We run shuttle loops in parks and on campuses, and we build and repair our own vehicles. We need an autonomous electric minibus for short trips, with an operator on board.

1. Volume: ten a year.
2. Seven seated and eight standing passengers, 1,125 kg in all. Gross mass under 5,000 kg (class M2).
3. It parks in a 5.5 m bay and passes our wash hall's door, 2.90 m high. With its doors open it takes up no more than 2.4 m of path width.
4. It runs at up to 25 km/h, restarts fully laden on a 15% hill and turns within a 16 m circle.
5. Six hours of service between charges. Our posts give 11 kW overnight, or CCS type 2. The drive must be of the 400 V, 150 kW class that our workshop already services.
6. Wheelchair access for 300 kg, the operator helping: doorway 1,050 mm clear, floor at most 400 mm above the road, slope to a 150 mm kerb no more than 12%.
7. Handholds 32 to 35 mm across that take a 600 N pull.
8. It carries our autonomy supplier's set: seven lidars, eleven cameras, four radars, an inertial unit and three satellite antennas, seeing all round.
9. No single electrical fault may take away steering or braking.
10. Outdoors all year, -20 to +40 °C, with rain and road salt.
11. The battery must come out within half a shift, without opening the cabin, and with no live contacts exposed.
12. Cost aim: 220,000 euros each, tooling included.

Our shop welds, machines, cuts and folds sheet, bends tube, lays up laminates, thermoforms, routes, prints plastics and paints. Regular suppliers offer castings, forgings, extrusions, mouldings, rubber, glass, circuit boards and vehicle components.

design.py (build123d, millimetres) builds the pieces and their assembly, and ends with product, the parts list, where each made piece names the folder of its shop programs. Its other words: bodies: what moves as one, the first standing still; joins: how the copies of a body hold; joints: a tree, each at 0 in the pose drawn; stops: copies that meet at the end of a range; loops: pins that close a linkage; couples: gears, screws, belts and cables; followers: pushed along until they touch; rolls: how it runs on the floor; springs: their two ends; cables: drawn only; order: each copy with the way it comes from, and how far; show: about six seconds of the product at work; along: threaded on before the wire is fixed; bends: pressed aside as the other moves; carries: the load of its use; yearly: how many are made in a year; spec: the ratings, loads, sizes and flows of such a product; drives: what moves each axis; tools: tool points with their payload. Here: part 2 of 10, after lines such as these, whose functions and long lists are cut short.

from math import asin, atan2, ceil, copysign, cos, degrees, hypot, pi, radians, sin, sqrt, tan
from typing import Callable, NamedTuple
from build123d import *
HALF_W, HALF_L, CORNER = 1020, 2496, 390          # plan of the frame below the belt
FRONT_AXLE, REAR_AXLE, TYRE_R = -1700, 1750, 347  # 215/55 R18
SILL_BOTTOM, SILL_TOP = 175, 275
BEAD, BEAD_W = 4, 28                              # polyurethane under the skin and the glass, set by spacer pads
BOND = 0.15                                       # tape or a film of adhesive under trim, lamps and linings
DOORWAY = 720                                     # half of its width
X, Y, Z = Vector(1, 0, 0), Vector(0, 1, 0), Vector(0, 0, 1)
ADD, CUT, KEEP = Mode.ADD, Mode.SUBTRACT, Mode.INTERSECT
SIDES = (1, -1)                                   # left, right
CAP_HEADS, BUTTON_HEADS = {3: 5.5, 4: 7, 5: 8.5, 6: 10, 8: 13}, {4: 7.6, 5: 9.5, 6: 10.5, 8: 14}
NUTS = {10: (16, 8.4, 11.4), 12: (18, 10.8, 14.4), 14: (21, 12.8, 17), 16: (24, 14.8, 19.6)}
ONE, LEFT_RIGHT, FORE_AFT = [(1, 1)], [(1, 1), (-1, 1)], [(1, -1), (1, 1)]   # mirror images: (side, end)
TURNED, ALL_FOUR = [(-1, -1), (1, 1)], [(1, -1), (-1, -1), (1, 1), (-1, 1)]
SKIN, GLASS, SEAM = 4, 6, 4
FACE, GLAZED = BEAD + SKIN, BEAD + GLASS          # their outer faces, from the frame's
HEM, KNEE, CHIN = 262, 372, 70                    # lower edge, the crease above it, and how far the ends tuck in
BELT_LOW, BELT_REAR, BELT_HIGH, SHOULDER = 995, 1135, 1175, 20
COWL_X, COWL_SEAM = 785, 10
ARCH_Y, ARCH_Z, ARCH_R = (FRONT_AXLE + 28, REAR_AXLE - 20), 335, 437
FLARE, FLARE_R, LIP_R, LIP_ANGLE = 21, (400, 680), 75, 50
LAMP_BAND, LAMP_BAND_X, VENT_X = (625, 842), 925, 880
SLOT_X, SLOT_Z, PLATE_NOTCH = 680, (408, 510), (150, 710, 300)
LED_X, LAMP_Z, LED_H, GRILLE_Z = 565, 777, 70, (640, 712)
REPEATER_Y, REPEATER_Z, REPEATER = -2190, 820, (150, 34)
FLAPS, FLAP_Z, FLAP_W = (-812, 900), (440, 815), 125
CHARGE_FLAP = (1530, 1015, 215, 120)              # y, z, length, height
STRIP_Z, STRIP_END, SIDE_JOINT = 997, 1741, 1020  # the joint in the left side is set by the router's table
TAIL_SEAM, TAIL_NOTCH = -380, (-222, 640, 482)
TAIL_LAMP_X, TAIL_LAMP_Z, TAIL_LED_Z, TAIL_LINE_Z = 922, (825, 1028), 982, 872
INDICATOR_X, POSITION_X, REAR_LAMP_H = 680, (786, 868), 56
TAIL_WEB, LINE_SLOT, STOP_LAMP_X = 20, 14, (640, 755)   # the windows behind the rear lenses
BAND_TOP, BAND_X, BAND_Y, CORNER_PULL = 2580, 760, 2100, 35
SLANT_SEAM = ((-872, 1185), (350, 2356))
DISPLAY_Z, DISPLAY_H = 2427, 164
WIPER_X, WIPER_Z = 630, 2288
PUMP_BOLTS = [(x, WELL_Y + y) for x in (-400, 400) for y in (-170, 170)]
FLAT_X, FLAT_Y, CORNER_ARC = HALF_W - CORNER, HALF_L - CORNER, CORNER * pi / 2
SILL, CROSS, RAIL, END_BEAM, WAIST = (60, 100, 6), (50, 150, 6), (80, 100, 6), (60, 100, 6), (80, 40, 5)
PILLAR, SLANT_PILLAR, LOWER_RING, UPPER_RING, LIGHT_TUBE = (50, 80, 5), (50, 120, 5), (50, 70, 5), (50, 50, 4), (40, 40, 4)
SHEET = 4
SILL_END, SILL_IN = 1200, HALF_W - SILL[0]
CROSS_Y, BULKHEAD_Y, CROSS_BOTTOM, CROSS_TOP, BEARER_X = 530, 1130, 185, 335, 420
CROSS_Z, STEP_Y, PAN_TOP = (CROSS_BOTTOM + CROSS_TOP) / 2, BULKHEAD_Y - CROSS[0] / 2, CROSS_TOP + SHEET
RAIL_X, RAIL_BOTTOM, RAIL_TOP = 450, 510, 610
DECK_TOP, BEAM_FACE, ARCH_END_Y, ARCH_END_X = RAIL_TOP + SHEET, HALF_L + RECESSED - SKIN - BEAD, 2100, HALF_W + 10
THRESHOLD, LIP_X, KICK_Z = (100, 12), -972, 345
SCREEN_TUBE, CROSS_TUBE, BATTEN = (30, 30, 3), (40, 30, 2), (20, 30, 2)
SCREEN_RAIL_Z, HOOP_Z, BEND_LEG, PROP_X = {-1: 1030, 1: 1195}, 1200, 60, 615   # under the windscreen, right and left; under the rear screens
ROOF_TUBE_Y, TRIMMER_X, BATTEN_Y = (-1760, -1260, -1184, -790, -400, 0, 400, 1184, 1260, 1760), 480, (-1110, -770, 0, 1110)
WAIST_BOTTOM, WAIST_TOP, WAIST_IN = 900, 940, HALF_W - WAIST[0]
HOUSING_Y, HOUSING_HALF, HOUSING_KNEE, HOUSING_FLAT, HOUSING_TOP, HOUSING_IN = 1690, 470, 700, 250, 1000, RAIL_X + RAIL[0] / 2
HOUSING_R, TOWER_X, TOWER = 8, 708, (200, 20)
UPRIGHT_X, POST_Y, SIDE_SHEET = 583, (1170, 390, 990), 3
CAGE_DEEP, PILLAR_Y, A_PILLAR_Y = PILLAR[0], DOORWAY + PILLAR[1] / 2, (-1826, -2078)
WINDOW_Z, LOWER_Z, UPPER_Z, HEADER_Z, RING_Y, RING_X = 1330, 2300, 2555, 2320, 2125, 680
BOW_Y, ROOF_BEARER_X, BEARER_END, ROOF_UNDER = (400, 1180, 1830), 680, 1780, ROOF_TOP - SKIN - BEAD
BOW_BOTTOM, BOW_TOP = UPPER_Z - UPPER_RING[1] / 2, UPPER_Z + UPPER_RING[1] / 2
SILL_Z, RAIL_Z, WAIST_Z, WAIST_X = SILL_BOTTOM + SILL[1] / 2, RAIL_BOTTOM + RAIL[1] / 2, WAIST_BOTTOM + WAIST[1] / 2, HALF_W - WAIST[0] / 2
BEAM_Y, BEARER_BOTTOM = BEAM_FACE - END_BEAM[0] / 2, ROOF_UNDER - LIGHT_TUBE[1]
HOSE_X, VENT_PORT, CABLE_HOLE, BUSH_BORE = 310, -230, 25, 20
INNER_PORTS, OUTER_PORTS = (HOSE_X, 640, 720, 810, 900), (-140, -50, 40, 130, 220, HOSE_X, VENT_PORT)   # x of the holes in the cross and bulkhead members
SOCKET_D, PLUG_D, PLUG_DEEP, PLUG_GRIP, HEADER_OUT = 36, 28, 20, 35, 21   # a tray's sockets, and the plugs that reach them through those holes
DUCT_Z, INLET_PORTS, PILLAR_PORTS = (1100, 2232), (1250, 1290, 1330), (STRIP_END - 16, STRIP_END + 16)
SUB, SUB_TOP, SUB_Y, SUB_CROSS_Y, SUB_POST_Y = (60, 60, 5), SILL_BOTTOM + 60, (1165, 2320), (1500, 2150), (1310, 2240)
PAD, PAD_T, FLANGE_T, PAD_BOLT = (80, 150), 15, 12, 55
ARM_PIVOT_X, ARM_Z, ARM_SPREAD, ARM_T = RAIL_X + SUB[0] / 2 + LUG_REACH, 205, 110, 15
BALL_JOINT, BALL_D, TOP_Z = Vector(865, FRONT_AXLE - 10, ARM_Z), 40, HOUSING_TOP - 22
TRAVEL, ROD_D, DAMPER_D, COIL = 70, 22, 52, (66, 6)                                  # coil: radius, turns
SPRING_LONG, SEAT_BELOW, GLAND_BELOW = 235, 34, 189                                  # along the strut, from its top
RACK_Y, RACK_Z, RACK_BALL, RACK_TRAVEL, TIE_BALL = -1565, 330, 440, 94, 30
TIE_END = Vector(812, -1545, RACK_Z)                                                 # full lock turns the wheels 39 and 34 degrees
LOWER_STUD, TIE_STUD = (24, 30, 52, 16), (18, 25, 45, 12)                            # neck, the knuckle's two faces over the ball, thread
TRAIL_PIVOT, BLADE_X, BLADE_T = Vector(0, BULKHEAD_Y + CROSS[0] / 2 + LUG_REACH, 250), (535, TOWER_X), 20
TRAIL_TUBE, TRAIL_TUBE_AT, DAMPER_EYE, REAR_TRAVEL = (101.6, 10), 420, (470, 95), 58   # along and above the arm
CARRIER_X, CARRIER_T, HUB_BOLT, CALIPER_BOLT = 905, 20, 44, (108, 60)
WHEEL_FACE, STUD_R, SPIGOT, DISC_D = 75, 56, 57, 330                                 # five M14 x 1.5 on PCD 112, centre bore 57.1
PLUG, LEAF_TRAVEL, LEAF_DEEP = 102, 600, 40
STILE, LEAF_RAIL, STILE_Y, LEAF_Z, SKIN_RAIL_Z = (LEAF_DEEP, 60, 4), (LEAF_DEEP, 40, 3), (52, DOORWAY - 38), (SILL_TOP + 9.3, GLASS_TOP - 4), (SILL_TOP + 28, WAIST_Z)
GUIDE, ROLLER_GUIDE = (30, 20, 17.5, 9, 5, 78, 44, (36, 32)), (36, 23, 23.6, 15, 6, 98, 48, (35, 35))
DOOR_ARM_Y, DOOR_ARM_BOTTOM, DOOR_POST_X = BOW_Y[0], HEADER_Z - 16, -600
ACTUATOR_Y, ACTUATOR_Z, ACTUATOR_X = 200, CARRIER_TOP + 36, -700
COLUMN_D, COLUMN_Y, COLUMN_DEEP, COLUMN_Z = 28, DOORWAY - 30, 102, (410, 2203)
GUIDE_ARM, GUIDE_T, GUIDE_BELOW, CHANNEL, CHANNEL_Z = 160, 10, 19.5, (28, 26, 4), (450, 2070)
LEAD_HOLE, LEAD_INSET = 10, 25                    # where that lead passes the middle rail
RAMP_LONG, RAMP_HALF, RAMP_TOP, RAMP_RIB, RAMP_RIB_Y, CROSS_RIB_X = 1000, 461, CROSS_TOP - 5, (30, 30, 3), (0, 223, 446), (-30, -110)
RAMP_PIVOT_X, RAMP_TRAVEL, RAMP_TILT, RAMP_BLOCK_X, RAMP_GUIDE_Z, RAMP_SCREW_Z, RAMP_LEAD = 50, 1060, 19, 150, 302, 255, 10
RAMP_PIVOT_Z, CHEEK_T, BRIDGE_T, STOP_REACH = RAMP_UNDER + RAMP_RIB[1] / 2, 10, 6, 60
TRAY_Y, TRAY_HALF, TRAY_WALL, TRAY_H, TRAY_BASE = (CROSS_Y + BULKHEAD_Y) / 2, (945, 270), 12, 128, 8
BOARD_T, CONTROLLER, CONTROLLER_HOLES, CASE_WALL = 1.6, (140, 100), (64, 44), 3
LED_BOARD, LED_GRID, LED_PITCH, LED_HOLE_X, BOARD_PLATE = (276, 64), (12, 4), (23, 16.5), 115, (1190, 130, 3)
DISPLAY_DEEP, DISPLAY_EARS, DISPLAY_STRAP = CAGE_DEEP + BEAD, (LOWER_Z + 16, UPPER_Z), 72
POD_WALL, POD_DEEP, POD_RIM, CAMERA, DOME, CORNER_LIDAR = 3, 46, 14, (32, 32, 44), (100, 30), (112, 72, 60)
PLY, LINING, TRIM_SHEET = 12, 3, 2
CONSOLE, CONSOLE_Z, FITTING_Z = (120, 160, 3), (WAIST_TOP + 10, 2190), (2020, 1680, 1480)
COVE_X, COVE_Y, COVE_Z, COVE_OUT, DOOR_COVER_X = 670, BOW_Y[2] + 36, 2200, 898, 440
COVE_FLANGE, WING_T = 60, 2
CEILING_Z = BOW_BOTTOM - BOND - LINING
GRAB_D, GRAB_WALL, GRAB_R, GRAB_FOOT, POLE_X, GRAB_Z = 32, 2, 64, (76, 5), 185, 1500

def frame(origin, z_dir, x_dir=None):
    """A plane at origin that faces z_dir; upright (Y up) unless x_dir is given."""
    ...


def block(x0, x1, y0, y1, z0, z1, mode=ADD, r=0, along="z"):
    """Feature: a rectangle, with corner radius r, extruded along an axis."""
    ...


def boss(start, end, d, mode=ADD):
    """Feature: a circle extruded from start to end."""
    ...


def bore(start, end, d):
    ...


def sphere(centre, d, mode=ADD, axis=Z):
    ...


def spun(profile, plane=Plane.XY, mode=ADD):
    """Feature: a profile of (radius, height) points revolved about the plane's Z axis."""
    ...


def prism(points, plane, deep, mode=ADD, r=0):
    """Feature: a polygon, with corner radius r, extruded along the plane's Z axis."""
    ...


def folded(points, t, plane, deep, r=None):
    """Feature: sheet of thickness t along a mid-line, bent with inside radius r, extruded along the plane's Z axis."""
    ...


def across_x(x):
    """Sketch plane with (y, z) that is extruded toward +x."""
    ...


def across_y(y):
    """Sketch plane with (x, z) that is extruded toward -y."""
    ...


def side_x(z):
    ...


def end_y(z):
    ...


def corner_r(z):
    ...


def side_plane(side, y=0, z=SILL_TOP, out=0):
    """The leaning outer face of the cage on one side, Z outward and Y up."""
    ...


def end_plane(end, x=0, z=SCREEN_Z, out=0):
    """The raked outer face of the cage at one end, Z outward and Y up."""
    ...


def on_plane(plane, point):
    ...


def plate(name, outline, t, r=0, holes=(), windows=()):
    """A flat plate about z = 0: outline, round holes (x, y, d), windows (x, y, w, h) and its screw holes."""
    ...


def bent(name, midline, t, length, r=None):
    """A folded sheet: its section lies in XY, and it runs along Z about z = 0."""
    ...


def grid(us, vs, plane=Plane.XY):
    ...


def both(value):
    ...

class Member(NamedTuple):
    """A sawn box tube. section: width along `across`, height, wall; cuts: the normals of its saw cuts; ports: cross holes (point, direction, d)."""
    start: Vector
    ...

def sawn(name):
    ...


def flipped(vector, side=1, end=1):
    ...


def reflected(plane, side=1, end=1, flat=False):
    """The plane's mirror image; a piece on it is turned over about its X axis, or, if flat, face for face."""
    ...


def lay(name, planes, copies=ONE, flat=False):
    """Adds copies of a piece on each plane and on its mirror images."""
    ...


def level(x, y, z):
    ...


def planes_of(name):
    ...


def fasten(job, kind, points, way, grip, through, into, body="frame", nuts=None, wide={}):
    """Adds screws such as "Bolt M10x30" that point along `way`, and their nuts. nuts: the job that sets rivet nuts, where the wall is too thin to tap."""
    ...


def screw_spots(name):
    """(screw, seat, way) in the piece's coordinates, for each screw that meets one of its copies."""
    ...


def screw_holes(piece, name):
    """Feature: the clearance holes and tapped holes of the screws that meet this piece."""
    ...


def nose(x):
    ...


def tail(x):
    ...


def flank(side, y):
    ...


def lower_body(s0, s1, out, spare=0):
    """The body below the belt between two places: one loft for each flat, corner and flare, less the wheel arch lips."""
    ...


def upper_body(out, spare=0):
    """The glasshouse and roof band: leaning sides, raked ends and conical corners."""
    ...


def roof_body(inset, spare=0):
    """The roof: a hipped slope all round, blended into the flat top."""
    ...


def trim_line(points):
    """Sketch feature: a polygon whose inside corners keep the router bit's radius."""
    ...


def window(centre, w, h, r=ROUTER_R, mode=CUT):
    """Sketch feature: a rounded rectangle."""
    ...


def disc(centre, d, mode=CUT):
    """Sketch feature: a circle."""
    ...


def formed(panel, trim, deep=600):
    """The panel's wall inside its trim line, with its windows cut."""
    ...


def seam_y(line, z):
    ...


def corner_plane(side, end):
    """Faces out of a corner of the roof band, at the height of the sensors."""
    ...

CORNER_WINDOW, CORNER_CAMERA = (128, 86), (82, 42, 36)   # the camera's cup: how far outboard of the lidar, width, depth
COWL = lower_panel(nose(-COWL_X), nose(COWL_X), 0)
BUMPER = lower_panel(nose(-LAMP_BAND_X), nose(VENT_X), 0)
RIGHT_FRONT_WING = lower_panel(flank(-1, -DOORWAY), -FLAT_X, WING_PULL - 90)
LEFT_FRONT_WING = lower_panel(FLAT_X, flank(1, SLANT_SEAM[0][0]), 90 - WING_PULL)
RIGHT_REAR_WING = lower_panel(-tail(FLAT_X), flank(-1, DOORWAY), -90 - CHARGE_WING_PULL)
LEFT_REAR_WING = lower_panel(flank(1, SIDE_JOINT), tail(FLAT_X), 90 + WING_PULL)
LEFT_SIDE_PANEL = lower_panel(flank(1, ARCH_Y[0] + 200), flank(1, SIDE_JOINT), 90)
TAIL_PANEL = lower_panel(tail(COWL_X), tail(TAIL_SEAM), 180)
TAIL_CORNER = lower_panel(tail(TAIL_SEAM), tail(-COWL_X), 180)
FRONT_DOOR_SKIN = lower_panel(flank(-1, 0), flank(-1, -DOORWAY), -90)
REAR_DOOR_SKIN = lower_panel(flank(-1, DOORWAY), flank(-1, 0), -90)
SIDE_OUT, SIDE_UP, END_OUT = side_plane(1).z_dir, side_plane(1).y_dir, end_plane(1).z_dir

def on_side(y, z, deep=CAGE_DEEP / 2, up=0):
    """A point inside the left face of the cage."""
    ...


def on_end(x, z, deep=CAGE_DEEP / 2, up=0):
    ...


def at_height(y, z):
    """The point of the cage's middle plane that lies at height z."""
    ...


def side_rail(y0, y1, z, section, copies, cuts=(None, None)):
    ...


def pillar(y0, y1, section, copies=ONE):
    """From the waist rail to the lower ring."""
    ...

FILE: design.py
def window_rail(front, rear, copies):
    """Between the faces of two pillars."""
    ends, cuts, start = [], [], on_side(0, WINDOW_Z)
    for member, way in ((front, 1), (rear, -1)):
        normal = member.plane.y_dir * copysign(1, member.plane.y_dir.Y)
        ends.append(((member.plane.origin - start).dot(normal) + way * member.section[1] / 2) / normal.Y)
        cuts.append(normal)
    return side_rail(*ends, WINDOW_Z, (CAGE_DEEP, 40, 4), copies, tuple(cuts))


def door_pillar(end):
    return Member(at_height(end * PILLAR_Y, SILL_TOP), on_side(end * PILLAR_Y, UPPER_Z, up=-UPPER_RING[1] / 2), PILLAR, SIDE_OUT, cuts=(Z, None))


def other_side(member, copies=ONE):
    start, end, across = (flipped(v, -1) for v in (member.start, member.end, member.across))
    return Member(start, end, member.section, across, copies, tuple(cut and flipped(cut, -1) for cut in member.cuts))


def corner_tie(start, end, section):
    way = Vector(end) - Vector(start)
    return Member(start, end, section, Z.cross(way), ALL_FOUR, (Y, X))


def ring_tie(z, section):
    a, b = on_side(RING_Y, z), on_end(RING_X, z)
    return corner_tie(a, Vector(b.X, b.Y, a.Z), section)


def upright(x, y, z0, z1, section, copies):
    return Member((x, y, z0), (x, y, z1), section, X, copies)


def bow(y, wide=40, high=UPPER_RING[1], wall=4):
    z = BOW_BOTTOM + high / 2
    x = side_x(z) - CAGE_DEEP / SIDE_OUT.X
    return Member((-x, y, z), (x, y, z), (high, wide, wall), Z, cuts=(flipped(SIDE_OUT, -1), SIDE_OUT))


def stub(y, copies):
    return Member(on_side(y, LOWER_Z, up=LOWER_RING[1] / 2), on_side(y, UPPER_Z, up=-UPPER_RING[1] / 2), (CAGE_DEEP, 40, 4), SIDE_OUT, copies)


def cross_member(y, ports):
    return Member((-SILL_IN, y, CROSS_Z), (SILL_IN, y, CROSS_Z), CROSS, Y, FORE_AFT, ports=[((x, y, CROSS_Z), Y, PLUG_D + 2) for x in ports])


def deck_at(y):
    return "Front deck" if y < 0 else "Rear deck"


def housing_profile(bottom, grow=0):
    """(y, z) of a wheel housing's inside about its middle, from one foot over the top to the other."""
    slope = atan2(HOUSING_TOP - HOUSING_KNEE, HOUSING_HALF - HOUSING_FLAT)
    half = [(HOUSING_HALF + grow, bottom), (HOUSING_HALF + grow, HOUSING_KNEE + grow * tan(pi / 4 - slope / 2)), (HOUSING_FLAT + grow * tan(slope / 2), HOUSING_TOP + grow)]
    return [(-y, z) for y, z in half] + half[::-1]


def housing_wall(name, bottom):
    with BuildPart() as wall:
        with BuildSketch() as flat:
            with BuildLine():
                Polyline(*housing_profile(CROSS_TOP), close=True)
            make_face()
            fillet(flat.vertices().filter_by_position(Axis.Y, HOUSING_KNEE - 1, HOUSING_TOP + 1), HOUSING_R)
            split(bisect_by=Plane.XZ.offset(-bottom), keep=Keep.BOTTOM)
        extrude(amount=SHEET / 2, both=True)
        screw_holes(wall, name)
    return wall.part


A_PILLAR, REAR_PILLAR = pillar(*A_PILLAR_Y, PILLAR), pillar(STRIP_END, STRIP_END, PILLAR, LEFT_RIGHT)
SLANTED = pillar(seam_y(SLANT_SEAM, WAIST_TOP), seam_y(SLANT_SEAM, LOWER_Z - LOWER_RING[1] / 2), SLANT_PILLAR)
END_ROOF_RAIL = Member(on_end(-RING_X, UPPER_Z), on_end(RING_X, UPPER_Z), UPPER_RING, END_OUT)
RIGHT, RIGHT_BOTH = [(-1, 1)], [(-1, -1), (-1, 1)]
MEMBERS = {
    "Sill": Member((HALF_W - SILL[0] / 2, -SILL_END, SILL_Z), (HALF_W - SILL[0] / 2, SILL_END, SILL_Z), SILL, X, LEFT_RIGHT),
    "Cross member": cross_member(CROSS_Y, INNER_PORTS),
    "Bulkhead member": cross_member(BULKHEAD_Y, OUTER_PORTS),
    "Floor bearer": Member((BEARER_X, CROSS[0] / 2 - CROSS_Y, CROSS_Z), (BEARER_X, CROSS_Y - CROSS[0] / 2, CROSS_Z), CROSS, X, ports=[((BEARER_X, -90, CROSS_Z), X, CABLE_HOLE)]),
    "Riser": upright(RAIL_X, BULKHEAD_Y, CROSS_TOP, RAIL_BOTTOM, (RAIL[0], CROSS[0], 6), ALL_FOUR),
    "Main rail": Member((RAIL_X, STEP_Y + 7, RAIL_Z), (RAIL_X, BEAM_FACE - END_BEAM[0], RAIL_Z), RAIL, Z.cross(Y), ALL_FOUR),
    "End beam": Member((-FLAT_X, BEAM_Y, RAIL_Z), (FLAT_X, BEAM_Y, RAIL_Z), END_BEAM, Y, FORE_AFT),
    "Side post": upright(HALF_W - SIDE_SHEET - 20, POST_Y[0], SILL_TOP, WAIST_BOTTOM, (40, 60, 5), ALL_FOUR),
    "Left waist rail": Member((WAIST_X, -FLAT_Y, WAIST_Z), (WAIST_X, FLAT_Y, WAIST_Z), WAIST, X, ports=[((WAIST_X, y, WAIST_Z), Z, CABLE_HOLE) for y in PILLAR_PORTS]),
    "Right waist rail": Member((WAIST_X, DOORWAY + PILLAR[1], WAIST_Z), (WAIST_X, FLAT_Y, WAIST_Z), WAIST, X, RIGHT_BOTH, ports=[((WAIST_X, y, WAIST_Z), Z, CABLE_HOLE) for y in (*INLET_PORTS, PILLAR_PORTS[1])]),
    "Lamp upright": upright(UPRIGHT_X, BEAM_FACE - 20, DECK_TOP, WAIST_BOTTOM, (30, 40, 4), ALL_FOUR),
    "Cowl rail": Member((-FLAT_X, HALF_L - 20, WAIST_Z), (FLAT_X, HALF_L - 20, WAIST_Z), LIGHT_TUBE, Y, FORE_AFT),
    "Waist tie": corner_tie((WAIST_X, FLAT_Y, WAIST_Z), (FLAT_X, HALF_L - 24, WAIST_Z), (30, 40, 4)),
    "Door pillar": door_pillar(1)._replace(copies=RIGHT_BOTH),
    "Left A pillar": A_PILLAR,
    "Right A pillar": other_side(A_PILLAR),
    "Rear pillar": REAR_PILLAR._replace(ports=[(on_side(STRIP_END, z), Y, CABLE_HOLE) for z in DUCT_Z]),
    "Slanted pillar": SLANTED,
    "Left front window rail": window_rail(A_PILLAR, SLANTED, ONE),
    "Left rear window rail": window_rail(SLANTED, REAR_PILLAR, ONE),
    "Right front window rail": other_side(window_rail(A_PILLAR, door_pillar(-1), ONE)),
    "Right rear window rail": other_side(window_rail(door_pillar(1), REAR_PILLAR, ONE)),
    "Left cant rail": side_rail(-RING_Y, RING_Y, LOWER_Z, LOWER_RING, ONE),
    "Right cant rail": side_rail(DOORWAY + PILLAR[1], RING_Y, LOWER_Z, LOWER_RING, RIGHT_BOTH),
    "Door header": side_rail(-DOORWAY, DOORWAY, HEADER_Z, (CAGE_DEEP, 30, 4), RIGHT),
    "Front cant rail": Member(flipped(on_end(-RING_X, LOWER_Z), 1, -1), flipped(on_end(RING_X, LOWER_Z), 1, -1), LOWER_RING, flipped(END_OUT, 1, -1),
                              ports=[(end_plane(-1, WIPER_X, WIPER_Z).origin, flipped(END_OUT, 1, -1), 21)]),
    "Rear cant rail": Member(on_end(-RING_X, LOWER_Z), on_end(RING_X, LOWER_Z), LOWER_RING, END_OUT),
    "Cant tie": ring_tie(LOWER_Z, (30, LOWER_RING[1], 4)),
    "Band post": stub(RING_Y - 40, ALL_FOUR),
    "Left roof rail": side_rail(-RING_Y, RING_Y, UPPER_Z, UPPER_RING, ONE),
    "Right roof rail": side_rail(-RING_Y, RING_Y, UPPER_Z, UPPER_RING, RIGHT),
    "Front roof rail": END_ROOF_RAIL._replace(copies=TURNED[:1]),
    "Rear roof rail": END_ROOF_RAIL,
    "Roof tie": ring_tie(UPPER_Z, (30, UPPER_RING[1], 4)),
    "Roof bow": bow(BOW_Y[0])._replace(copies=FORE_AFT),
    "Pole bow": bow(BOW_Y[1])._replace(copies=TURNED),
    "End bow": bow(BOW_Y[2], 80)._replace(copies=FORE_AFT),
    "Roof post": upright(ROOF_BEARER_X, BOW_Y[0], BOW_TOP, BEARER_BOTTOM, LIGHT_TUBE, ALL_FOUR),
    "Roof bearer": Member((ROOF_BEARER_X, -BEARER_END, BEARER_BOTTOM + 20), (ROOF_BEARER_X, BEARER_END, BEARER_BOTTOM + 20), LIGHT_TUBE, X, LEFT_RIGHT),
    "Pump bearer": Member((PUMP_BOLTS[-1][0], BOW_Y[0] - 30, BOW_TOP + 20), (PUMP_BOLTS[-1][0], BOW_Y[1] + 30, BOW_TOP + 20), LIGHT_TUBE, X, LEFT_RIGHT),
    "Roof cross tube": Member(*((x, 0, ROOF_UNDER - CROSS_TUBE[1] / 2) for x in both(ROOF_BEARER_X - LIGHT_TUBE[0] / 2)), CROSS_TUBE, Y, []),
    "Hatch trimmer": Member(*((TRIMMER_X, y + way * CROSS_TUBE[0] / 2, ROOF_UNDER - CROSS_TUBE[1] / 2) for y, way in zip(ROOF_TUBE_Y[-2:], SIDES)), CROSS_TUBE, X, ALL_FOUR),
    "Ceiling batten": bow(0, *BATTEN)._replace(copies=[]),
}


def rail_plan(z):
    """Half width, half length and corner radius of a screen rail's centre line; its upper edge lies in the cage's face."""
    half = SCREEN_TUBE[0] / 2
    return tuple(size(z + half) - half for size in (side_x, end_y, corner_r))


def corner_rail_path(side):
    z = SCREEN_RAIL_Z[side]
    x, y, r = rail_plan(z)
    return [Vector(side * (x - r - BEND_LEG), -y, z), Vector(side * x, -y, z), Vector(side * x, r + BEND_LEG - y, z)]


def hoop_path():
    x, y, _ = rail_plan(HOOP_Z)
    return [Vector(u, v, HOOP_Z) for u, v in ((-x, STRIP_END + PILLAR[1] / 2), (-x, y), (x, y), (x, STRIP_END + PILLAR[1] / 2))]


def rail_leg(side):
    """From a corner rail to the A pillar's front face."""
    start, normal = corner_rail_path(side)[2], A_PILLAR.plane.y_dir * copysign(1, A_PILLAR.plane.y_dir.Y)
    reach = ((A_PILLAR.plane.origin - flipped(start, side)).dot(normal) - PILLAR[1] / 2) / normal.Y
    return Member(start, start + Y * reach, SCREEN_TUBE, X, cuts=(None, flipped(normal, side)))


def screen_prop(top, end, under, copies=ONE):
    """From a cowl rail to the underside of a screen rail."""
    return Member((top.X, end * (HALF_L - 22), WAIST_TOP), top - under * SCREEN_TUBE[1] / 2, SCREEN_TUBE, Y, copies, (Z, under))


SCREEN_RAIL = Member(*(corner_rail_path(side)[0] for side in (-1, 1)), SCREEN_TUBE, Y, cuts=(X, X))
SCREEN_RAIL_UP = SCREEN_RAIL.plane.y_dir * copysign(1, SCREEN_RAIL.plane.y_dir.Z)
HOOP_Y, END_UP = rail_plan(HOOP_Z)[1], end_plane(1).y_dir
MEMBERS.update({
    "Screen rail": SCREEN_RAIL,
    "Left rail leg": rail_leg(1),
    "Right rail leg": rail_leg(-1),
    "Front screen prop": screen_prop((SCREEN_RAIL.start + SCREEN_RAIL.end) / 2, -1, SCREEN_RAIL_UP),
    "Rear screen prop": screen_prop(Vector(PROP_X, HOOP_Y, HOOP_Z), 1, Z, LEFT_RIGHT),
    "Screen post": Member((0, HOOP_Y, HOOP_Z + SCREEN_TUBE[1] / 2), on_end(0, LOWER_Z, SCREEN_TUBE[0] / 2, -LOWER_RING[1] / 2), SCREEN_TUBE, X, cuts=(Z, END_UP)),
})


def top_of(end):
    return Vector(TOWER_X, end * HOUSING_Y, TOP_Z)


TRAIL_WAY = Vector(0, REAR_AXLE, TYRE_R) - TRAIL_PIVOT
TRAIL = Plane(TRAIL_PIVOT, TRAIL_WAY.normalized(), X)                                # X toward the hub, Y up
DAMPER_FOOT = TRAIL.from_local_coords((*DAMPER_EYE, TOWER_X))
STRUT, DAMPER = frame(top_of(-1), top_of(-1) - BALL_JOINT, X), frame(top_of(1), top_of(1) - DAMPER_FOOT, X)
STRUT_LONG, DAMPER_LONG = (top_of(-1) - BALL_JOINT).length, (top_of(1) - DAMPER_FOOT).length
STRUT_FOOT, CLAMP_LONG = 225 - STRUT_LONG, 80
FRONT_HUB = Plane((CARRIER_X, FRONT_AXLE, TYRE_R), -Y, X)                            # X toward the caliper, Z outward
REAR_HUB = Plane((CARRIER_X, REAR_AXLE, TYRE_R), TRAIL.x_dir, X)
PINCH_BOLT = STRUT.from_local_coords((-41, -22, STRUT_FOOT + CLAMP_LONG / 2))
STUDS = [(STUD_R * cos(radians(72 * k + 18)), STUD_R * sin(radians(72 * k + 18))) for k in range(5)]
MEMBERS.update({
    "Subframe rail": Member((RAIL_X, SUB_Y[0], SUB_TOP - 30), (RAIL_X, SUB_Y[1], SUB_TOP - 30), SUB, X, ALL_FOUR),
    "Subframe cross tube": Member((30 - RAIL_X, SUB_CROSS_Y[0], SUB_TOP - 30), (RAIL_X - 30, SUB_CROSS_Y[0], SUB_TOP - 30), SUB, Y, FORE_AFT),
    "Subframe post": upright(RAIL_X, SUB_POST_Y[0], SUB_TOP, RAIL_BOTTOM - PAD_T - FLANGE_T, SUB, ALL_FOUR),
})


def ball_stud(ball, neck, shoulder, top, thread):
    """A ball at the origin with its stud along +Z. The stud keeps its neck's size through two thirds of the knuckle."""
    seat, end = shoulder + 2 * (top - shoulder) // 3, top + NUTS[thread][2] + 3
    with BuildPart() as stud:
        sphere((0, 0, 0), ball)
        spun([(0, 0), (neck / 2, 0), (neck / 2, shoulder - 3), (neck / 2 + 4, shoulder - 3), (neck / 2 + 4, shoulder), (neck / 2, shoulder), (neck / 2, seat), (thread / 2, seat), (thread / 2, end), (0, end)])
    return stud.part


def stud_seat(centre, neck, shoulder, top, thread):
    """Feature: the stepped hole for a ball stud."""
    bore(centre, centre + Z * (shoulder + 2 * (top - shoulder) // 3 + 1), neck + 0.1)
    bore(centre, centre + Z * top, thread + 0.1)


def socket(centre, way, ball, mouth):
    """Feature: a ball's seat, open along `way` with a cone of the given half angle."""
    sphere(centre, ball + 0.2, CUT, way)
    spun([(0, 0), (2 * ball * tan(radians(mouth)), 2 * ball), (0, 2 * ball)], frame(centre, way), CUT)


def damper_rod(travel):
    """Ball, spring seat, bump stop, rod and piston, down from the top mount's centre."""
    piston = -GLAND_BELOW - 20 - travel
    with BuildPart() as rod:
        sphere((0, 0, 0), 36)
        spun([(0, 0), (ROD_D / 2, 0), (ROD_D / 2, 6 - SEAT_BELOW), (80, 6 - SEAT_BELOW), (80, -SEAT_BELOW), (28, -SEAT_BELOW), (22, travel - GLAND_BELOW), (ROD_D / 2, travel - GLAND_BELOW),
              (ROD_D / 2, piston), (20, piston), (20, piston - 20), (0, piston - 20)])
    return rod.part


def damper_tube(foot, travel):
    """Feature: the damper's tube with its gland and spring seat."""
    seat, r, gland = -SEAT_BELOW - SPRING_LONG, DAMPER_D / 2, ROD_D / 2 + 0.05
    floor = -GLAND_BELOW - 45 - 2 * travel
    spun([(0, foot), (r, foot), (r, seat - 20), (50, seat - 5), (80, seat - 5), (80, seat), (r, seat), (r, -GLAND_BELOW), (gland, -GLAND_BELOW), (gland, -GLAND_BELOW - 20),
          (20.05, -GLAND_BELOW - 20), (20.05, floor), (0, floor)])


def knuckle(name, side):
    """A cast upright: hub seat, foot on the ball joint, strut clamp and steering arm."""
    x0, y, z = CARRIER_X - CARRIER_T, FRONT_AXLE, TYRE_R
    clamp_at = lambda s: STRUT.from_local_coords((0, 0, STRUT_FOOT + s))
    with BuildPart() as cast:
        prism([(y + 70, z - 115), (y + 70, z + 135), (y - 50, z + 135), (y - 124, z + 76), (y - 124, z - 76), (y - 50, z - 115)], across_x(x0), CARRIER_T, r=14)
        block(BALL_JOINT.X - 26, x0 + 5, BALL_JOINT.Y - 28, BALL_JOINT.Y + 28, ARM_Z + LOWER_STUD[1], ARM_Z + LOWER_STUD[2], r=4)
        boss(clamp_at(-12), clamp_at(CLAMP_LONG), DAMPER_D + 22)
        block(clamp_at(40).X, x0 + 5, BALL_JOINT.Y - 14, BALL_JOINT.Y + 22, z + 62, z + 132)
        boss(PINCH_BOLT, PINCH_BOLT + STRUT.y_dir * 44, 30)
        prism([(x0 + 10, y + 20), (x0 + 10, y + 70), (TIE_END.X + 17, TIE_END.Y + 10), (TIE_END.X - 17, TIE_END.Y - 10), (x0 - 42, y + 56), (x0, y + 20)], Plane.XY.offset(RACK_Z + TIE_STUD[1]),
              TIE_STUD[2] - TIE_STUD[1], r=6)
        boss(TIE_END + Z * TIE_STUD[1], TIE_END + Z * TIE_STUD[2], 44)
        bore(clamp_at(0), clamp_at(CLAMP_LONG + 5), DAMPER_D + 0.05)
        with BuildSketch(frame(clamp_at(0), STRUT.z_dir, X)):
            Rectangle(60, 4, align=(Align.MAX, Align.CENTER))
        extrude(amount=CLAMP_LONG + 5, mode=CUT)
        stud_seat(BALL_JOINT, *LOWER_STUD)
        stud_seat(TIE_END, *TIE_STUD)
        bore((x0, y, z), (CARRIER_X, y, z), 70.1)
        if side < 0:
            mirror(about=Plane.YZ, mode=Mode.REPLACE)
        screw_holes(cast, name)
    return cast.part


def right(point):
    return flipped(point, -1)


def on_column(z, up=0):
    return on_side(COLUMN_Y, z, COLUMN_DEEP, up)


def geared(x, y, z):
    """The door gear leans with the body's side, about the header's outer face, so that the leaves plug out square to themselves."""
    return right(on_side(y, HEADER_Z, x + side_x(HEADER_Z), z - HEADER_Z))


def on_gear(x, y, z, x_dir=None, z_dir=None):
    return Plane(geared(x, y, z), x_dir or GEAR_IN, z_dir or GEAR_UP)


GEAR_IN, GEAR_UP, GEAR_FACE = -right(SIDE_OUT), right(SIDE_UP), -side_x(HEADER_Z)
ARM_POST = geared(DOOR_POST_X, DOOR_ARM_Y, DOOR_ARM_BOTTOM + 30)
CHANNEL_DEEP = LEAF_DEEP + CHANNEL[0] / 2
GUIDE_PINS = [on_side(COLUMN_Y - sqrt(GUIDE_ARM ** 2 - (COLUMN_DEEP - CHANNEL_DEEP) ** 2), z, CHANNEL_DEEP, -GUIDE_BELOW) for z in CHANNEL_Z]
COLUMN_LONG = round((COLUMN_Z[1] - COLUMN_Z[0]) / SIDE_UP.Z)
WIPER = end_plane(-1, WIPER_X, WIPER_Z, GLAZED)
RAIL_SPAN = STILE_Y[0] + STILE[1] / 2, STILE_Y[1] - STILE[1] / 2
LEAD_Y = RAIL_SPAN[1] - LEAD_INSET
SEALS = {"Centre seal": RAIL_SPAN[0] - STILE[1], "Edge seal": DOORWAY - RAIL_SPAN[1] - STILE[1], "Foot seal": SKIN_RAIL_Z[0] - LEAF_RAIL[1] / 2 - SILL_TOP,
         "Header seal": round((HEADER_Z - LEAF_Z[1]) / SIDE_UP.Z - 15, 1)}
NOSE = (RAMP_RIB[1] - 3) / tan(radians(30))
MEMBERS.update({
    "Door arm": Member(*(geared(x, DOOR_ARM_Y, DOOR_ARM_BOTTOM + 15) for x in (GEAR_FACE + CAGE_DEEP, DOOR_POST_X + 20)), (30, 40, 4), GEAR_UP, FORE_AFT),
    "Door arm post": Member(ARM_POST, ARM_POST + GEAR_UP * (BOW_BOTTOM - ARM_POST.Z) / GEAR_UP.Z, LIGHT_TUBE, GEAR_IN, FORE_AFT, (None, Z)),
    "Actuator beam": Member(*(geared(DOOR_POST_X, y, ACTUATOR_Z + 50) for y in both(DOOR_ARM_Y - 20)), LIGHT_TUBE, GEAR_IN),
    "Centre stile": Member(*(on_side(STILE_Y[0], z, LEAF_DEEP / 2) for z in LEAF_Z), STILE, SIDE_OUT, RIGHT_BOTH),
    "Outer stile": Member(*(on_side(STILE_Y[1], z, LEAF_DEEP / 2) for z in LEAF_Z), STILE, SIDE_OUT, RIGHT_BOTH),
    "Leaf rail": side_rail(*RAIL_SPAN, LEAF_Z[1] - 20, LEAF_RAIL, RIGHT_BOTH),
    "Kick rail": side_rail(*RAIL_SPAN, KICK_Z, LEAF_RAIL, RIGHT_BOTH),
    "Middle leaf rail": side_rail(*RAIL_SPAN, WINDOW_Z, LEAF_RAIL, RIGHT_BOTH)._replace(ports=[(on_side(LEAD_Y, WINDOW_Z, LEAF_DEEP / 2), SIDE_UP, LEAD_HOLE)]),
    "Ramp rib": Member((RAMP_PIVOT_X - RAMP_LONG + NOSE / 2 + 6, 0, RAMP_PIVOT_Z), (RAMP_PIVOT_X + 15, 0, RAMP_PIVOT_Z), RAMP_RIB, Z, cuts=(Vector(-sin(radians(30)), 0, cos(radians(30))), None)),
    "Ramp side rib": Member((RAMP_PIVOT_X - RAMP_LONG + NOSE / 2 + 6, RAMP_RIB_Y[2], RAMP_PIVOT_Z), (RAMP_PIVOT_X + 15, RAMP_RIB_Y[2], RAMP_PIVOT_Z), RAMP_RIB, Z, FORE_AFT,
                            (Vector(-sin(radians(30)), 0, cos(radians(30))), None), [((RAMP_PIVOT_X, RAMP_RIB_Y[2], RAMP_PIVOT_Z), Y, 12.2), ((RAMP_PIVOT_X - STOP_REACH, RAMP_RIB_Y[2], RAMP_PIVOT_Z), Y, 8.2)]),
    "Ramp cross rib": Member(*((RAMP_PIVOT_X + CROSS_RIB_X[0], y, RAMP_PIVOT_Z) for y in (RAMP_RIB[0] / 2, RAMP_RIB_Y[1] - RAMP_RIB[0] / 2)), RAMP_RIB, Z, []),
})


def guide_section(guide, length, play=0):
    w, waist, h = guide[1] / 2 + play, guide[1] / 2 - 2.7 + play, guide[2]
    half = [(w, -play), (w, 0.45 * h), (waist, 0.58 * h), (waist, 0.68 * h), (w, 0.8 * h), (w, h + play)]
    return half + [(-y, z) for y, z in half[::-1]], across_x(-length / 2), length


def guide_rail(name, length, guide=GUIDE):
    """With counterbored holes every 60."""
    high, floor, d = guide[2:5]
    first = next(seat.X for _, seat, _ in screw_spots(name) if abs(seat.Y) < 1 and abs(seat.Z - floor) < 1)
    with BuildPart() as rail:
        prism(*guide_section(guide, length))
        with Locations([(x, 0, high) for x in (first + 60 * k for k in range(-25, 26)) if abs(x) < length / 2 - 7]):
            CounterBoreHole(d / 2 + 0.5, CAP_HEADS[d] / 2 + 0.5, high - floor)
    return rail.part


def guide_block(name, guide=GUIDE):
    high, long, wide = guide[0], *guide[5:7]
    with BuildPart() as carriage:
        block(*both(long / 2 - 14), *both(wide / 2), 4.6, high)
        block(*both(long / 2), *both(wide / 2 - 1), 4.6, high - 1.5)
        prism(*guide_section(guide, long, 0.1), CUT)
        screw_holes(carriage, name)
    return carriage.part


def mount_rail(job, kind, name, spots, into, body="frame", nuts=None, guide=GUIDE, bed=0):
    for rail in planes_of(name):
        fasten(job, kind, grid(spots, [0], rail.offset(guide[3])), -rail.z_dir, guide[3] + bed, [name, "Rail bed"] if bed else [name], into, body, nuts)


def mount_block(job, kind, block_plane, grip, through, into, body, guide=GUIDE):
    fasten(job, kind, grid(*(both(pitch / 2) for pitch in guide[7]), block_plane.offset(guide[0] + grip)), -block_plane.z_dir, grip, [through], into, body)


def shoulder_screw(shoulder, long, thread, thread_long, head):
    """ISO 7379; the shoulder's seat is at z = 0."""
    with BuildPart() as screw:
        spun([(0, -thread_long), (thread / 2, -thread_long), (thread / 2, 0), (shoulder / 2 - 0.02, 0), (shoulder / 2 - 0.02, long), (head / 2, long), (head / 2, long + 9), (0, long + 9)])
        with BuildSketch(Plane.XY.offset(long + 9)):
            RegularPolygon(3, 6, major_radius=False)
        extrude(amount=-5, mode=CUT)
    return screw.part


TRAY = level(0, TRAY_Y, CROSS_BOTTOM)


def cased(name, size, r=10, foot=6, ear=24):
    """A boxed unit on z = 0, with a foot at each end for its screws."""
    w, d, h = size
    with BuildPart() as unit:
        block(-w / 2, w / 2, -d / 2, d / 2, 0, h, r=r)
        chamfer(unit.edges().group_by(Axis.Z)[-1], r / 3)
        block(-w / 2 - ear, w / 2 + ear, -d / 2 + r, d / 2 - r, 0, foot, r=min(6, d / 2 - r - 1))
        screw_holes(unit, name)
    return unit.part


def stand(job, name, planes, size, into=None, rows=(0,), nuts="frame nuts"):
    """Places boxed units and screws their feet down, on a deck unless another piece is named."""
    lay(name, planes)
    for plane in planes:
        fasten(job, "Bolt M8x20" if nuts else "Bolt M8x16", grid(both(size[0] / 2 + 13), rows, plane.offset(6)), -plane.z_dir, 6, [name], into or deck_at(plane.origin.Y), nuts=nuts)


def led_board():
    with BuildPart() as board:
        with BuildSketch():
            RectangleRounded(*LED_BOARD, 2)
            with GridLocations(2 * LED_HOLE_X, 0, 2, 1):
                Circle(1.6, mode=CUT)
        extrude(amount=BOARD_T)
    return board.part


def perforated(w, h, t, columns, rows, pitch, hole):
    with BuildPart() as sheet:
        with BuildSketch():
            Rectangle(w, h)
            with GridLocations(*pitch, columns, rows):
                Circle(hole / 2, mode=CUT)
        extrude(amount=t)
    return sheet.part


def ear_levels():
    return [(z - DISPLAY_Z) / SIDE_UP.Z for z in DISPLAY_EARS]


def display(name, width):
    """About its back-lit face's seat on the cage; its two straps lie on the inside of the two rings."""
    low, high = ear_levels()
    with BuildPart() as unit:
        block(-width / 2, width / 2, -DISPLAY_H / 2, DISPLAY_H / 2, -DISPLAY_DEEP, GLASS - 1, r=5)
        for x in both(width / 2 - DISPLAY_STRAP):
            block(x - 14, x + 14, low - 12, high + 12, -DISPLAY_DEEP - 3, -DISPLAY_DEEP, r=5)
        screw_holes(unit, name)
    return unit.part


def pod(name, w, h, r, shift=0, deep=POD_DEEP, rim=POD_RIM, hood=6):
    """A cup that passes the band's window, with a rim that is bonded on the outside."""
    with BuildPart() as cup:
        block(shift - w / 2, shift + w / 2, -h / 2, h / 2, -deep, 0, r=r)
        block(shift - w / 2 - rim, shift + w / 2 + rim, -h / 2 - rim, h / 2 + rim, 0, hood, r=r + rim)
        chamfer(cup.edges().group_by(Axis.Z)[-1], hood - 2)
        block(shift - w / 2 + POD_WALL, shift + w / 2 - POD_WALL, POD_WALL - h / 2, h / 2 - POD_WALL, POD_WALL - deep, hood, CUT, r - POD_WALL)
        screw_holes(cup, name)
        for x, y in POD_LEADS[name]:
            bore((x, y, -deep), (x, y, 0), 8)
    return cup.part


POD_LEADS = {"Dome pod": [(0, 0), (72, 0)], "Side dome pod": [(0, 0)], "Camera pod": [(0, 0)], "Front column pod": [(0, v) for v in (-46, 0, 46)], "Rear column pod": [(0, 36), (0, -52)]}


def mount_sensor(name, plane, reach, pod_name):
    lay(name, plane)
    fasten(f"{pod_name.lower()} {len(places[pod_name])}", "Screw M3x8", grid(both(reach), [0], plane.offset(-POD_WALL)), plane.z_dir, POD_WALL, [pod_name], name)

def corner_pod(side):
    """Wraps the band's corner: a rim round the lidar's cup, and a camera beside it."""
    plane, (w, h), (out, wide, deep) = corner_plane(side, -1), CORNER_WINDOW, CORNER_CAMERA
    with BuildPart() as cup:
        block(-w / 2 - 58, w / 2 + 58, -h / 2 - 22, h / 2 + 22, -70, 20, r=30)
        fillet(cup.edges().group_by(Axis.Z)[-1], 14)
        add(upper_body(GLAZED + BOND).transform_shape(plane.forward_transform), mode=CUT)
        block(0, side * (out + wide / 2), *both(wide / 2), -deep, 20, r=7)
        add(upper_body(GLAZED + BOND + 16).transform_shape(plane.forward_transform), mode=KEEP)
        block(-w / 2, w / 2, -h / 2, h / 2, -CORNER_LIDAR[2] + 6, 12, r=12)
        block(POD_WALL - w / 2, w / 2 - POD_WALL, POD_WALL - h / 2, h / 2 - POD_WALL, POD_WALL + 6 - CORNER_LIDAR[2], 30, CUT, 9)
        block(*(side * out + u for u in both(wide / 2 - POD_WALL)), *both(wide / 2 - POD_WALL), POD_WALL - deep, 30, CUT, 7 - POD_WALL)
        bore((0, 0, -CORNER_LIDAR[2]), (0, 0, 0), 12)
        bore((side * out, 0, -deep), (side * out, 0, 0), 8)
        screw_holes(cup, "Left corner pod" if side > 0 else "Right corner pod")
    return cup.part


def console_face(end, z, out=0):
    return side_plane(-1, end * (DOORWAY + 2 + CONSOLE[1] / 2), z, -CAGE_DEEP - BOND - CONSOLE[0] - out)


def inward(plane):
    return Plane(plane.origin, -plane.x_dir, -plane.z_dir)


CONSOLES = {-1: "Front console", 1: "Rear console"}
for end, name in CONSOLES.items():
    MEMBERS[name] = Member(*(on_side(DOORWAY + 2 + CONSOLE[1] / 2, z, CAGE_DEEP + BOND + CONSOLE[0] / 2) for z in CONSOLE_Z), CONSOLE, SIDE_OUT, [(-1, end)])


def lining(name, corners):
    """A flat trim panel inside the cage, through (y, z) corners."""
    return plate(name, [(y, (z - SILL_TOP) / SIDE_UP.Z) for y, z in corners], LINING, 6)


def pillar_cover(name, member, wide):
    slope = member.plane.z_dir.Y / member.plane.z_dir.Z
    low, high = ((member.plane.origin.Y + slope * (z - WAIST_TOP), z) for z in (WINDOW_Z + 24, COVE_Z + 40))
    return lining(name, [(y + v, z) for (y, z), v in ((low, -wide / 2), (low, wide / 2), (high, wide / 2), (high, -wide / 2))])


def cove(name, wall, out, length, bottom=COVE_Z):
    """Hides the back of the band; it is screwed under the roof bows and comes down for service."""
    top, low = BOW_BOTTOM - TRIM_SHEET / 2, bottom + TRIM_SHEET / 2
    return bent(name, [(wall - COVE_FLANGE, top), (wall, top), (wall, low), (out, low)], TRIM_SHEET, length, 14)


def bent_rail(path, r):
    """A box tube, bent in a level plane."""
    w, h, wall = SCREEN_TUBE
    with BuildPart() as tube:
        with BuildLine() as centre:
            FilletPolyline(*path, radius=r)
        with BuildSketch(frame(path[0], path[1] - path[0])):
            RectangleRounded(w, h, 1.5 * wall)
            RectangleRounded(w - 2 * wall, h - 2 * wall, 0.5 * wall, mode=CUT)
        sweep(path=centre.line)
    return tube.part


def corner_pad(x0, x1, high, out, deep):
    """A curved pad behind the skin at the rear left corner, about its own middle height."""
    with BuildPart() as pad:
        with BuildSketch():
            for face, mode in ((out, ADD), (out - deep, CUT)):
                RectangleRounded(2 * (HALF_W + face), 2 * (HALF_L + face), CORNER + face, mode=mode)
            with Locations((x0, 0)):
                Rectangle(x1 - x0, 2 * HALF_L, align=Align.MIN, mode=KEEP)
        extrude(amount=high / 2, both=True)
    return pad.part


def strips(lines):
    """Sketch feature: a strip with square ends along each (start, end) or (start, end, width)."""
    for start, end, wide in ((Vector(line[0]), Vector(line[1]), (*line, BEAD_W)[2]) for line in lines):
        way = end - start
        with Locations((start + end) / 2):
            Rectangle(way.length, wide, rotation=degrees(atan2(way.Y, way.X)))


def flat_bead(lines):
    with BuildPart() as bead:
        with BuildSketch() as run:
            strips(lines)
        extrude(run.sketch, BEAD, dir=Z)
    return bead.part


def straight_beads(plane, long, copies=ONE, wide=BEAD_W):
    """Along the plane's X axis, and on its mirror images."""
    return [reflected(plane, *copy) * flat_bead([((-long / 2, 0), (long / 2, 0), wide)]) for copy in copies]


def glazing_bead(side, lines):
    """On one side of the cage, through (y, z) points."""
    at = lambda y, z: on_plane(side_plane(side), (side * side_x(z), y, z))
    return side_plane(side) * flat_bead([(at(*start), at(*end), *wide) for start, end, *wide in lines])


def skin_bead(side, y0, y1, lines):
    """Through (y, z) points on one flank; it thickens to follow the arch flares."""
    with BuildPart() as bead:
        with BuildSketch(across_x(side * HALF_W)) as run:
            strips(lines)
        extrude(run.sketch, FACE + FLARE, dir=side * X)
        add(lower_body(*sorted((flank(side, y0), flank(side, y1))), BEAD, 1), mode=KEEP)
    return bead.part


def screen_bead(end, lines, y, rails):
    """Round one end of the cage, through (x, z) points, as far along the sides as y."""
    with BuildPart() as bead:
        with BuildSketch(across_y(HALF_L + 50)) as run:
            strips(lines)
        extrude(run.sketch, 2 * HALF_L + 100, dir=-Y)
        block(*both(HALF_W + 20), y, end * (HALF_L + 20), BELT_LOW, BAND_TOP, KEEP)
        add(upper_body(BEAD), mode=KEEP)
        add(upper_body(-2, 1), mode=CUT)
        add([copy for name, part in rails.items() for copy in placed(part, name) if copy.center().Y * end > 0], mode=CUT)
    return bead.part


def eave_bead(rail, x0, x1, y0, y1):
    """Fills the wedge between a roof rail and the roof's slope."""
    with BuildPart() as bead:
        block(x0, x1, y0, y1, BOW_TOP - 3, BOW_TOP + 40)
        add(roof_body(SKIN, 1), mode=KEEP)
        add(MEMBERS[rail].plane * sawn(rail), mode=CUT)
    return bead.part


def grab_tube(path, r=GRAB_R):
    with BuildPart() as tube:
        with BuildLine() as centre:
            FilletPolyline(*path, radius=r) if len(path) > 2 else Line(*path)
        with BuildSketch(frame(path[0], Vector(path[1]) - Vector(path[0]))):
            Circle(GRAB_D / 2)
            Circle(GRAB_D / 2 - GRAB_WALL, mode=CUT)
        sweep(path=centre.line)
    return tube.part


def door_rail_path():
    long, reach = (DOOR_RAIL_Z[1] - DOOR_RAIL_Z[0]) / SIDE_UP.Z, 2 * GRAB_R
    return [(0, 0, 0), (0, 0, reach), (long, 0, reach), (long, 0, 0)]


def pillar_at(member, z):
    """The point of a pillar's cover at height z."""
    point = on_side(0, z, CAGE_DEEP + BOND + LINING)
    return point + Y * (member.plane.origin.Y + member.plane.z_dir.Y / member.plane.z_dir.Z * (z - WAIST_TOP))


def window_rail_path(member):
    """From a pillar to the side of the door's console."""
    reach = WINDOW_RAIL_DEEP - CAGE_DEEP - BOND - LINING - GRAB_FOOT[1]
    return [(0, 0, 0), (0, 0, reach), (abs(pillar_at(member, GRAB_Z).Y) - DOORWAY - 2 - CONSOLE[1] - GRAB_FOOT[1], 0, reach)]


def foot(job, plane, through, into, grip=0):
    """A welded foot on the plane, and its two screws."""
    lay("Rail foot", plane.offset(GRAB_FOOT[1] / 2))
    fasten(job, "Button screw M6x20", grid(both(27), [0], plane.offset(GRAB_FOOT[1])), -plane.z_dir, GRAB_FOOT[1] + grip, ["Rail foot", *through], into,
           nuts="console nuts" if "console" in into else "frame nuts")


DOOR_RAIL_Z, WINDOW_RAIL_DEEP = (1050, 2140), 132
POLE_LONG = CEILING_Z - DECK_TOP - 2 * GRAB_FOOT[1]


# ==== Pieces
# ---- Green panels
def cowl_trim():
    p, s = COWL, nose(COWL_X) - COWL_SEAM / 2
    with BuildSketch() as trim:
        trim_line(p.seam(s, bottom=LAMP_BAND[1]) + p.belt_line(nose(FLAT_X), nose(-FLAT_X)) + p.seam(-s, bottom=LAMP_BAND[1])[::-1])
    return trim.sketch


def make_cowl():
    return formed(COWL, cowl_trim())


def bumper_trim():
    p, (x0, x1, z) = BUMPER, PLATE_NOTCH
    with BuildSketch() as trim:
        notch = [p.seen(nose(x), level) for x, level in ((x0 - 45, HEM), (x0, z), (x1, z), (x1 + 45, HEM))]
        trim_line(p.seam(nose(-LAMP_BAND_X) + COWL_SEAM, LAMP_BAND[0])[::-1] + notch + p.seam(nose(VENT_X), LAMP_BAND[0]))
        window(p.seen(0, sum(SLOT_Z) / 2), 2 * SLOT_X, SLOT_Z[1] - SLOT_Z[0])
    return trim.sketch


def make_bumper():
    return formed(BUMPER, bumper_trim())


def front_wing_edge(p, side):
    """From the hem up round the lamp band and along the cowl seam to the belt."""
    return p.seam(side * nose(LAMP_BAND_X), LAMP_BAND[1]) + p.seam(side * (nose(COWL_X) + COWL_SEAM / 2), bottom=LAMP_BAND[1], ease=side * 5)


def repeater_at(p, side):
    return p.seen(flank(side, REPEATER_Y), REPEATER_Z)


def right_front_wing_trim():
    p = RIGHT_FRONT_WING
    with BuildSketch() as trim:
        trim_line(front_wing_edge(p, -1) + p.belt_line(flank(-1, -FLAT_Y)) + p.seam(flank(-1, -DOORWAY - SEAM / 2))[::-1])
        disc(p.arch(-1, 0), 2 * ARCH_R)
        window(repeater_at(p, -1), REPEATER[0] + 0.3, REPEATER[1] + 0.3, 8)
        window(p.seen(flank(-1, FLAPS[0]), sum(FLAP_Z) / 2), FLAP_W + SEAM, FLAP_Z[1] - FLAP_Z[0] + SEAM, 10)
    return trim.sketch


def make_right_front_wing():
    return formed(RIGHT_FRONT_WING, right_front_wing_trim())


def slant(p, shift, *levels):
    return [p.seen(flank(1, seam_y(SLANT_SEAM, z) + shift), z) for z in levels]


def left_front_wing_trim():
    p = LEFT_FRONT_WING
    with BuildSketch() as trim:
        trim_line(front_wing_edge(p, 1) + slant(p, -SEAM, BELT_HIGH, BELT_HIGH - SHOULDER, 900, 720, 620) + [p.seen(flank(1, ARCH_Y[0]), HEM)])
        disc(p.arch(1, 0), 2 * ARCH_R)
        window(repeater_at(p, 1), REPEATER[0] + 0.3, REPEATER[1] + 0.3, 8)
    return trim.sketch


def make_left_front_wing():
    return formed(LEFT_FRONT_WING, left_front_wing_trim())


def left_side_panel_trim():
    p = LEFT_SIDE_PANEL
    with BuildSketch() as trim:
        trim_line(slant(p, SEAM, STRIP_Z - SEAM / 2, 620) + [p.seen(flank(1, ARCH_Y[0] + 250), HEM)] + p.seam(flank(1, SIDE_JOINT - 1), STRIP_Z - SEAM / 2)[::2])
        disc(p.arch(1, 0), 2 * ARCH_R)
    return trim.sketch


def make_left_side_panel():
    return formed(LEFT_SIDE_PANEL, left_side_panel_trim())


def make_belt_strip():
    x, z, rise = HALF_W + BEAD + SKIN / 2, BELT_HIGH - SHOULDER - 1, SHOULDER - 1
    with BuildPart() as strip:
        folded([(x, STRIP_Z + SEAM / 2), (x, z), (x - rise, z + rise)], SKIN, across_y(STRIP_END - SEAM / 2), 3000, 16)
        edge = [(seam_y(SLANT_SEAM, level) + SEAM, level) for level in (STRIP_Z, z - 12)]
        front = seam_y(SLANT_SEAM, BELT_HIGH) + SEAM
        prism(edge + [(front, z - 12), (front, BELT_HIGH + 9), (-1500, BELT_HIGH + 9), (-1500, STRIP_Z)], across_x(HALF_W - 50), 100, CUT)
    return strip.part


def make_side_badge():
    x = HALF_W + FACE + BOND
    with BuildPart() as badge:
        prism([(-915, STRIP_Z - 64), (-685, STRIP_Z - 64), (-625, STRIP_Z - 5), (-855, STRIP_Z - 5)], across_x(x), 3, r=4)
    return badge.part


def left_rear_wing_trim():
    p = LEFT_REAR_WING
    with BuildSketch() as trim:
        trim_line(p.seam(flank(1, SIDE_JOINT + 1), STRIP_Z - SEAM / 2)[::2] + p.seam(flank(1, STRIP_END + SEAM / 2), bottom=STRIP_Z - SEAM / 2) + p.seam(tail(COWL_X) - COWL_SEAM / 2, ease=-5)[::-1])
        disc(p.arch(1, 1), 2 * ARCH_R)
    return trim.sketch


def make_left_rear_wing():
    return formed(LEFT_REAR_WING, left_rear_wing_trim())


def right_rear_wing_trim():
    p, (y, z, long, high) = RIGHT_REAR_WING, CHARGE_FLAP
    with BuildSketch() as trim:
        trim_line(p.seam(flank(-1, DOORWAY + SEAM / 2)) + p.belt_line(*(flank(-1, FLAT_Y + 130 * k) for k in range(3))) + p.seam(-tail(COWL_X) + COWL_SEAM / 2, ease=5)[::-1])
        disc(p.arch(-1, 1), 2 * ARCH_R)
        window(p.seen(flank(-1, FLAPS[1]), sum(FLAP_Z) / 2), FLAP_W + SEAM, FLAP_Z[1] - FLAP_Z[0] + SEAM, 10)
        window(p.seen(flank(-1, y), z), long + SEAM, high + SEAM, 14)
    return trim.sketch


def make_right_rear_wing():
    return formed(RIGHT_REAR_WING, right_rear_wing_trim())


def tail_windows(p, x0, x1, side):
    """Sketch feature: what lets the light through to the rear lenses, between x0 and x1, and a hole for the indicator's lead."""
    for a, b, z, high in ((x0, x1, TAIL_LED_Z, LED_H), (max(x0, 140 - INDICATOR_X), min(x1, INDICATOR_X - 140), TAIL_LINE_Z, LINE_SLOT), (*(side * x for x in STOP_LAMP_X), TAIL_LED_Z - 4, LED_H - 14)):
        window(p.seen(tail((a + b) / 2), z), abs(b - a), high)
    disc(p.seen(tail(side * INDICATOR_X), TAIL_LINE_Z), 20)


def tail_panel_trim():
    p, (x0, x1, z) = TAIL_PANEL, TAIL_NOTCH
    with BuildSketch() as trim:
        notch = [p.seen(tail(x), level) for x, level in ((x1 + 75, HEM), (x1, 335), (x1, z), (x0, z), (x0, 335), (x0 - 75, HEM))]
        trim_line(p.seam(tail(COWL_X) + COWL_SEAM / 2)[::-1] + notch + p.seam(tail(TAIL_SEAM) - SEAM / 2)[::3])
        tail_windows(p, TAIL_SEAM + TAIL_WEB, LED_X - 10, 1)
    return trim.sketch


def make_tail_panel():
    return formed(TAIL_PANEL, tail_panel_trim())


def tail_corner_trim():
    p = TAIL_CORNER
    with BuildSketch() as trim:
        trim_line(p.seam(tail(TAIL_SEAM) + SEAM / 2)[::3] + p.belt_line(tail(-FLAT_X)) + p.seam(tail(-COWL_X) - COWL_SEAM / 2)[::-1])
        tail_windows(p, 10 - LED_X, TAIL_SEAM - TAIL_WEB, -1)
    return trim.sketch


def make_tail_corner():
    return formed(TAIL_CORNER, tail_corner_trim())


def door_skin_trim(p, end):
    with BuildSketch() as trim:
        trim_line(p.seam(flank(-1, end * SEAM))[::3] + p.seam(flank(-1, end * (DOORWAY - SEAM)))[::-3])
    return trim.sketch


def front_door_skin_trim():
    return door_skin_trim(FRONT_DOOR_SKIN, -1)


def rear_door_skin_trim():
    return door_skin_trim(REAR_DOOR_SKIN, 1)


def make_front_door_skin():
    return formed(FRONT_DOOR_SKIN, front_door_skin_trim())
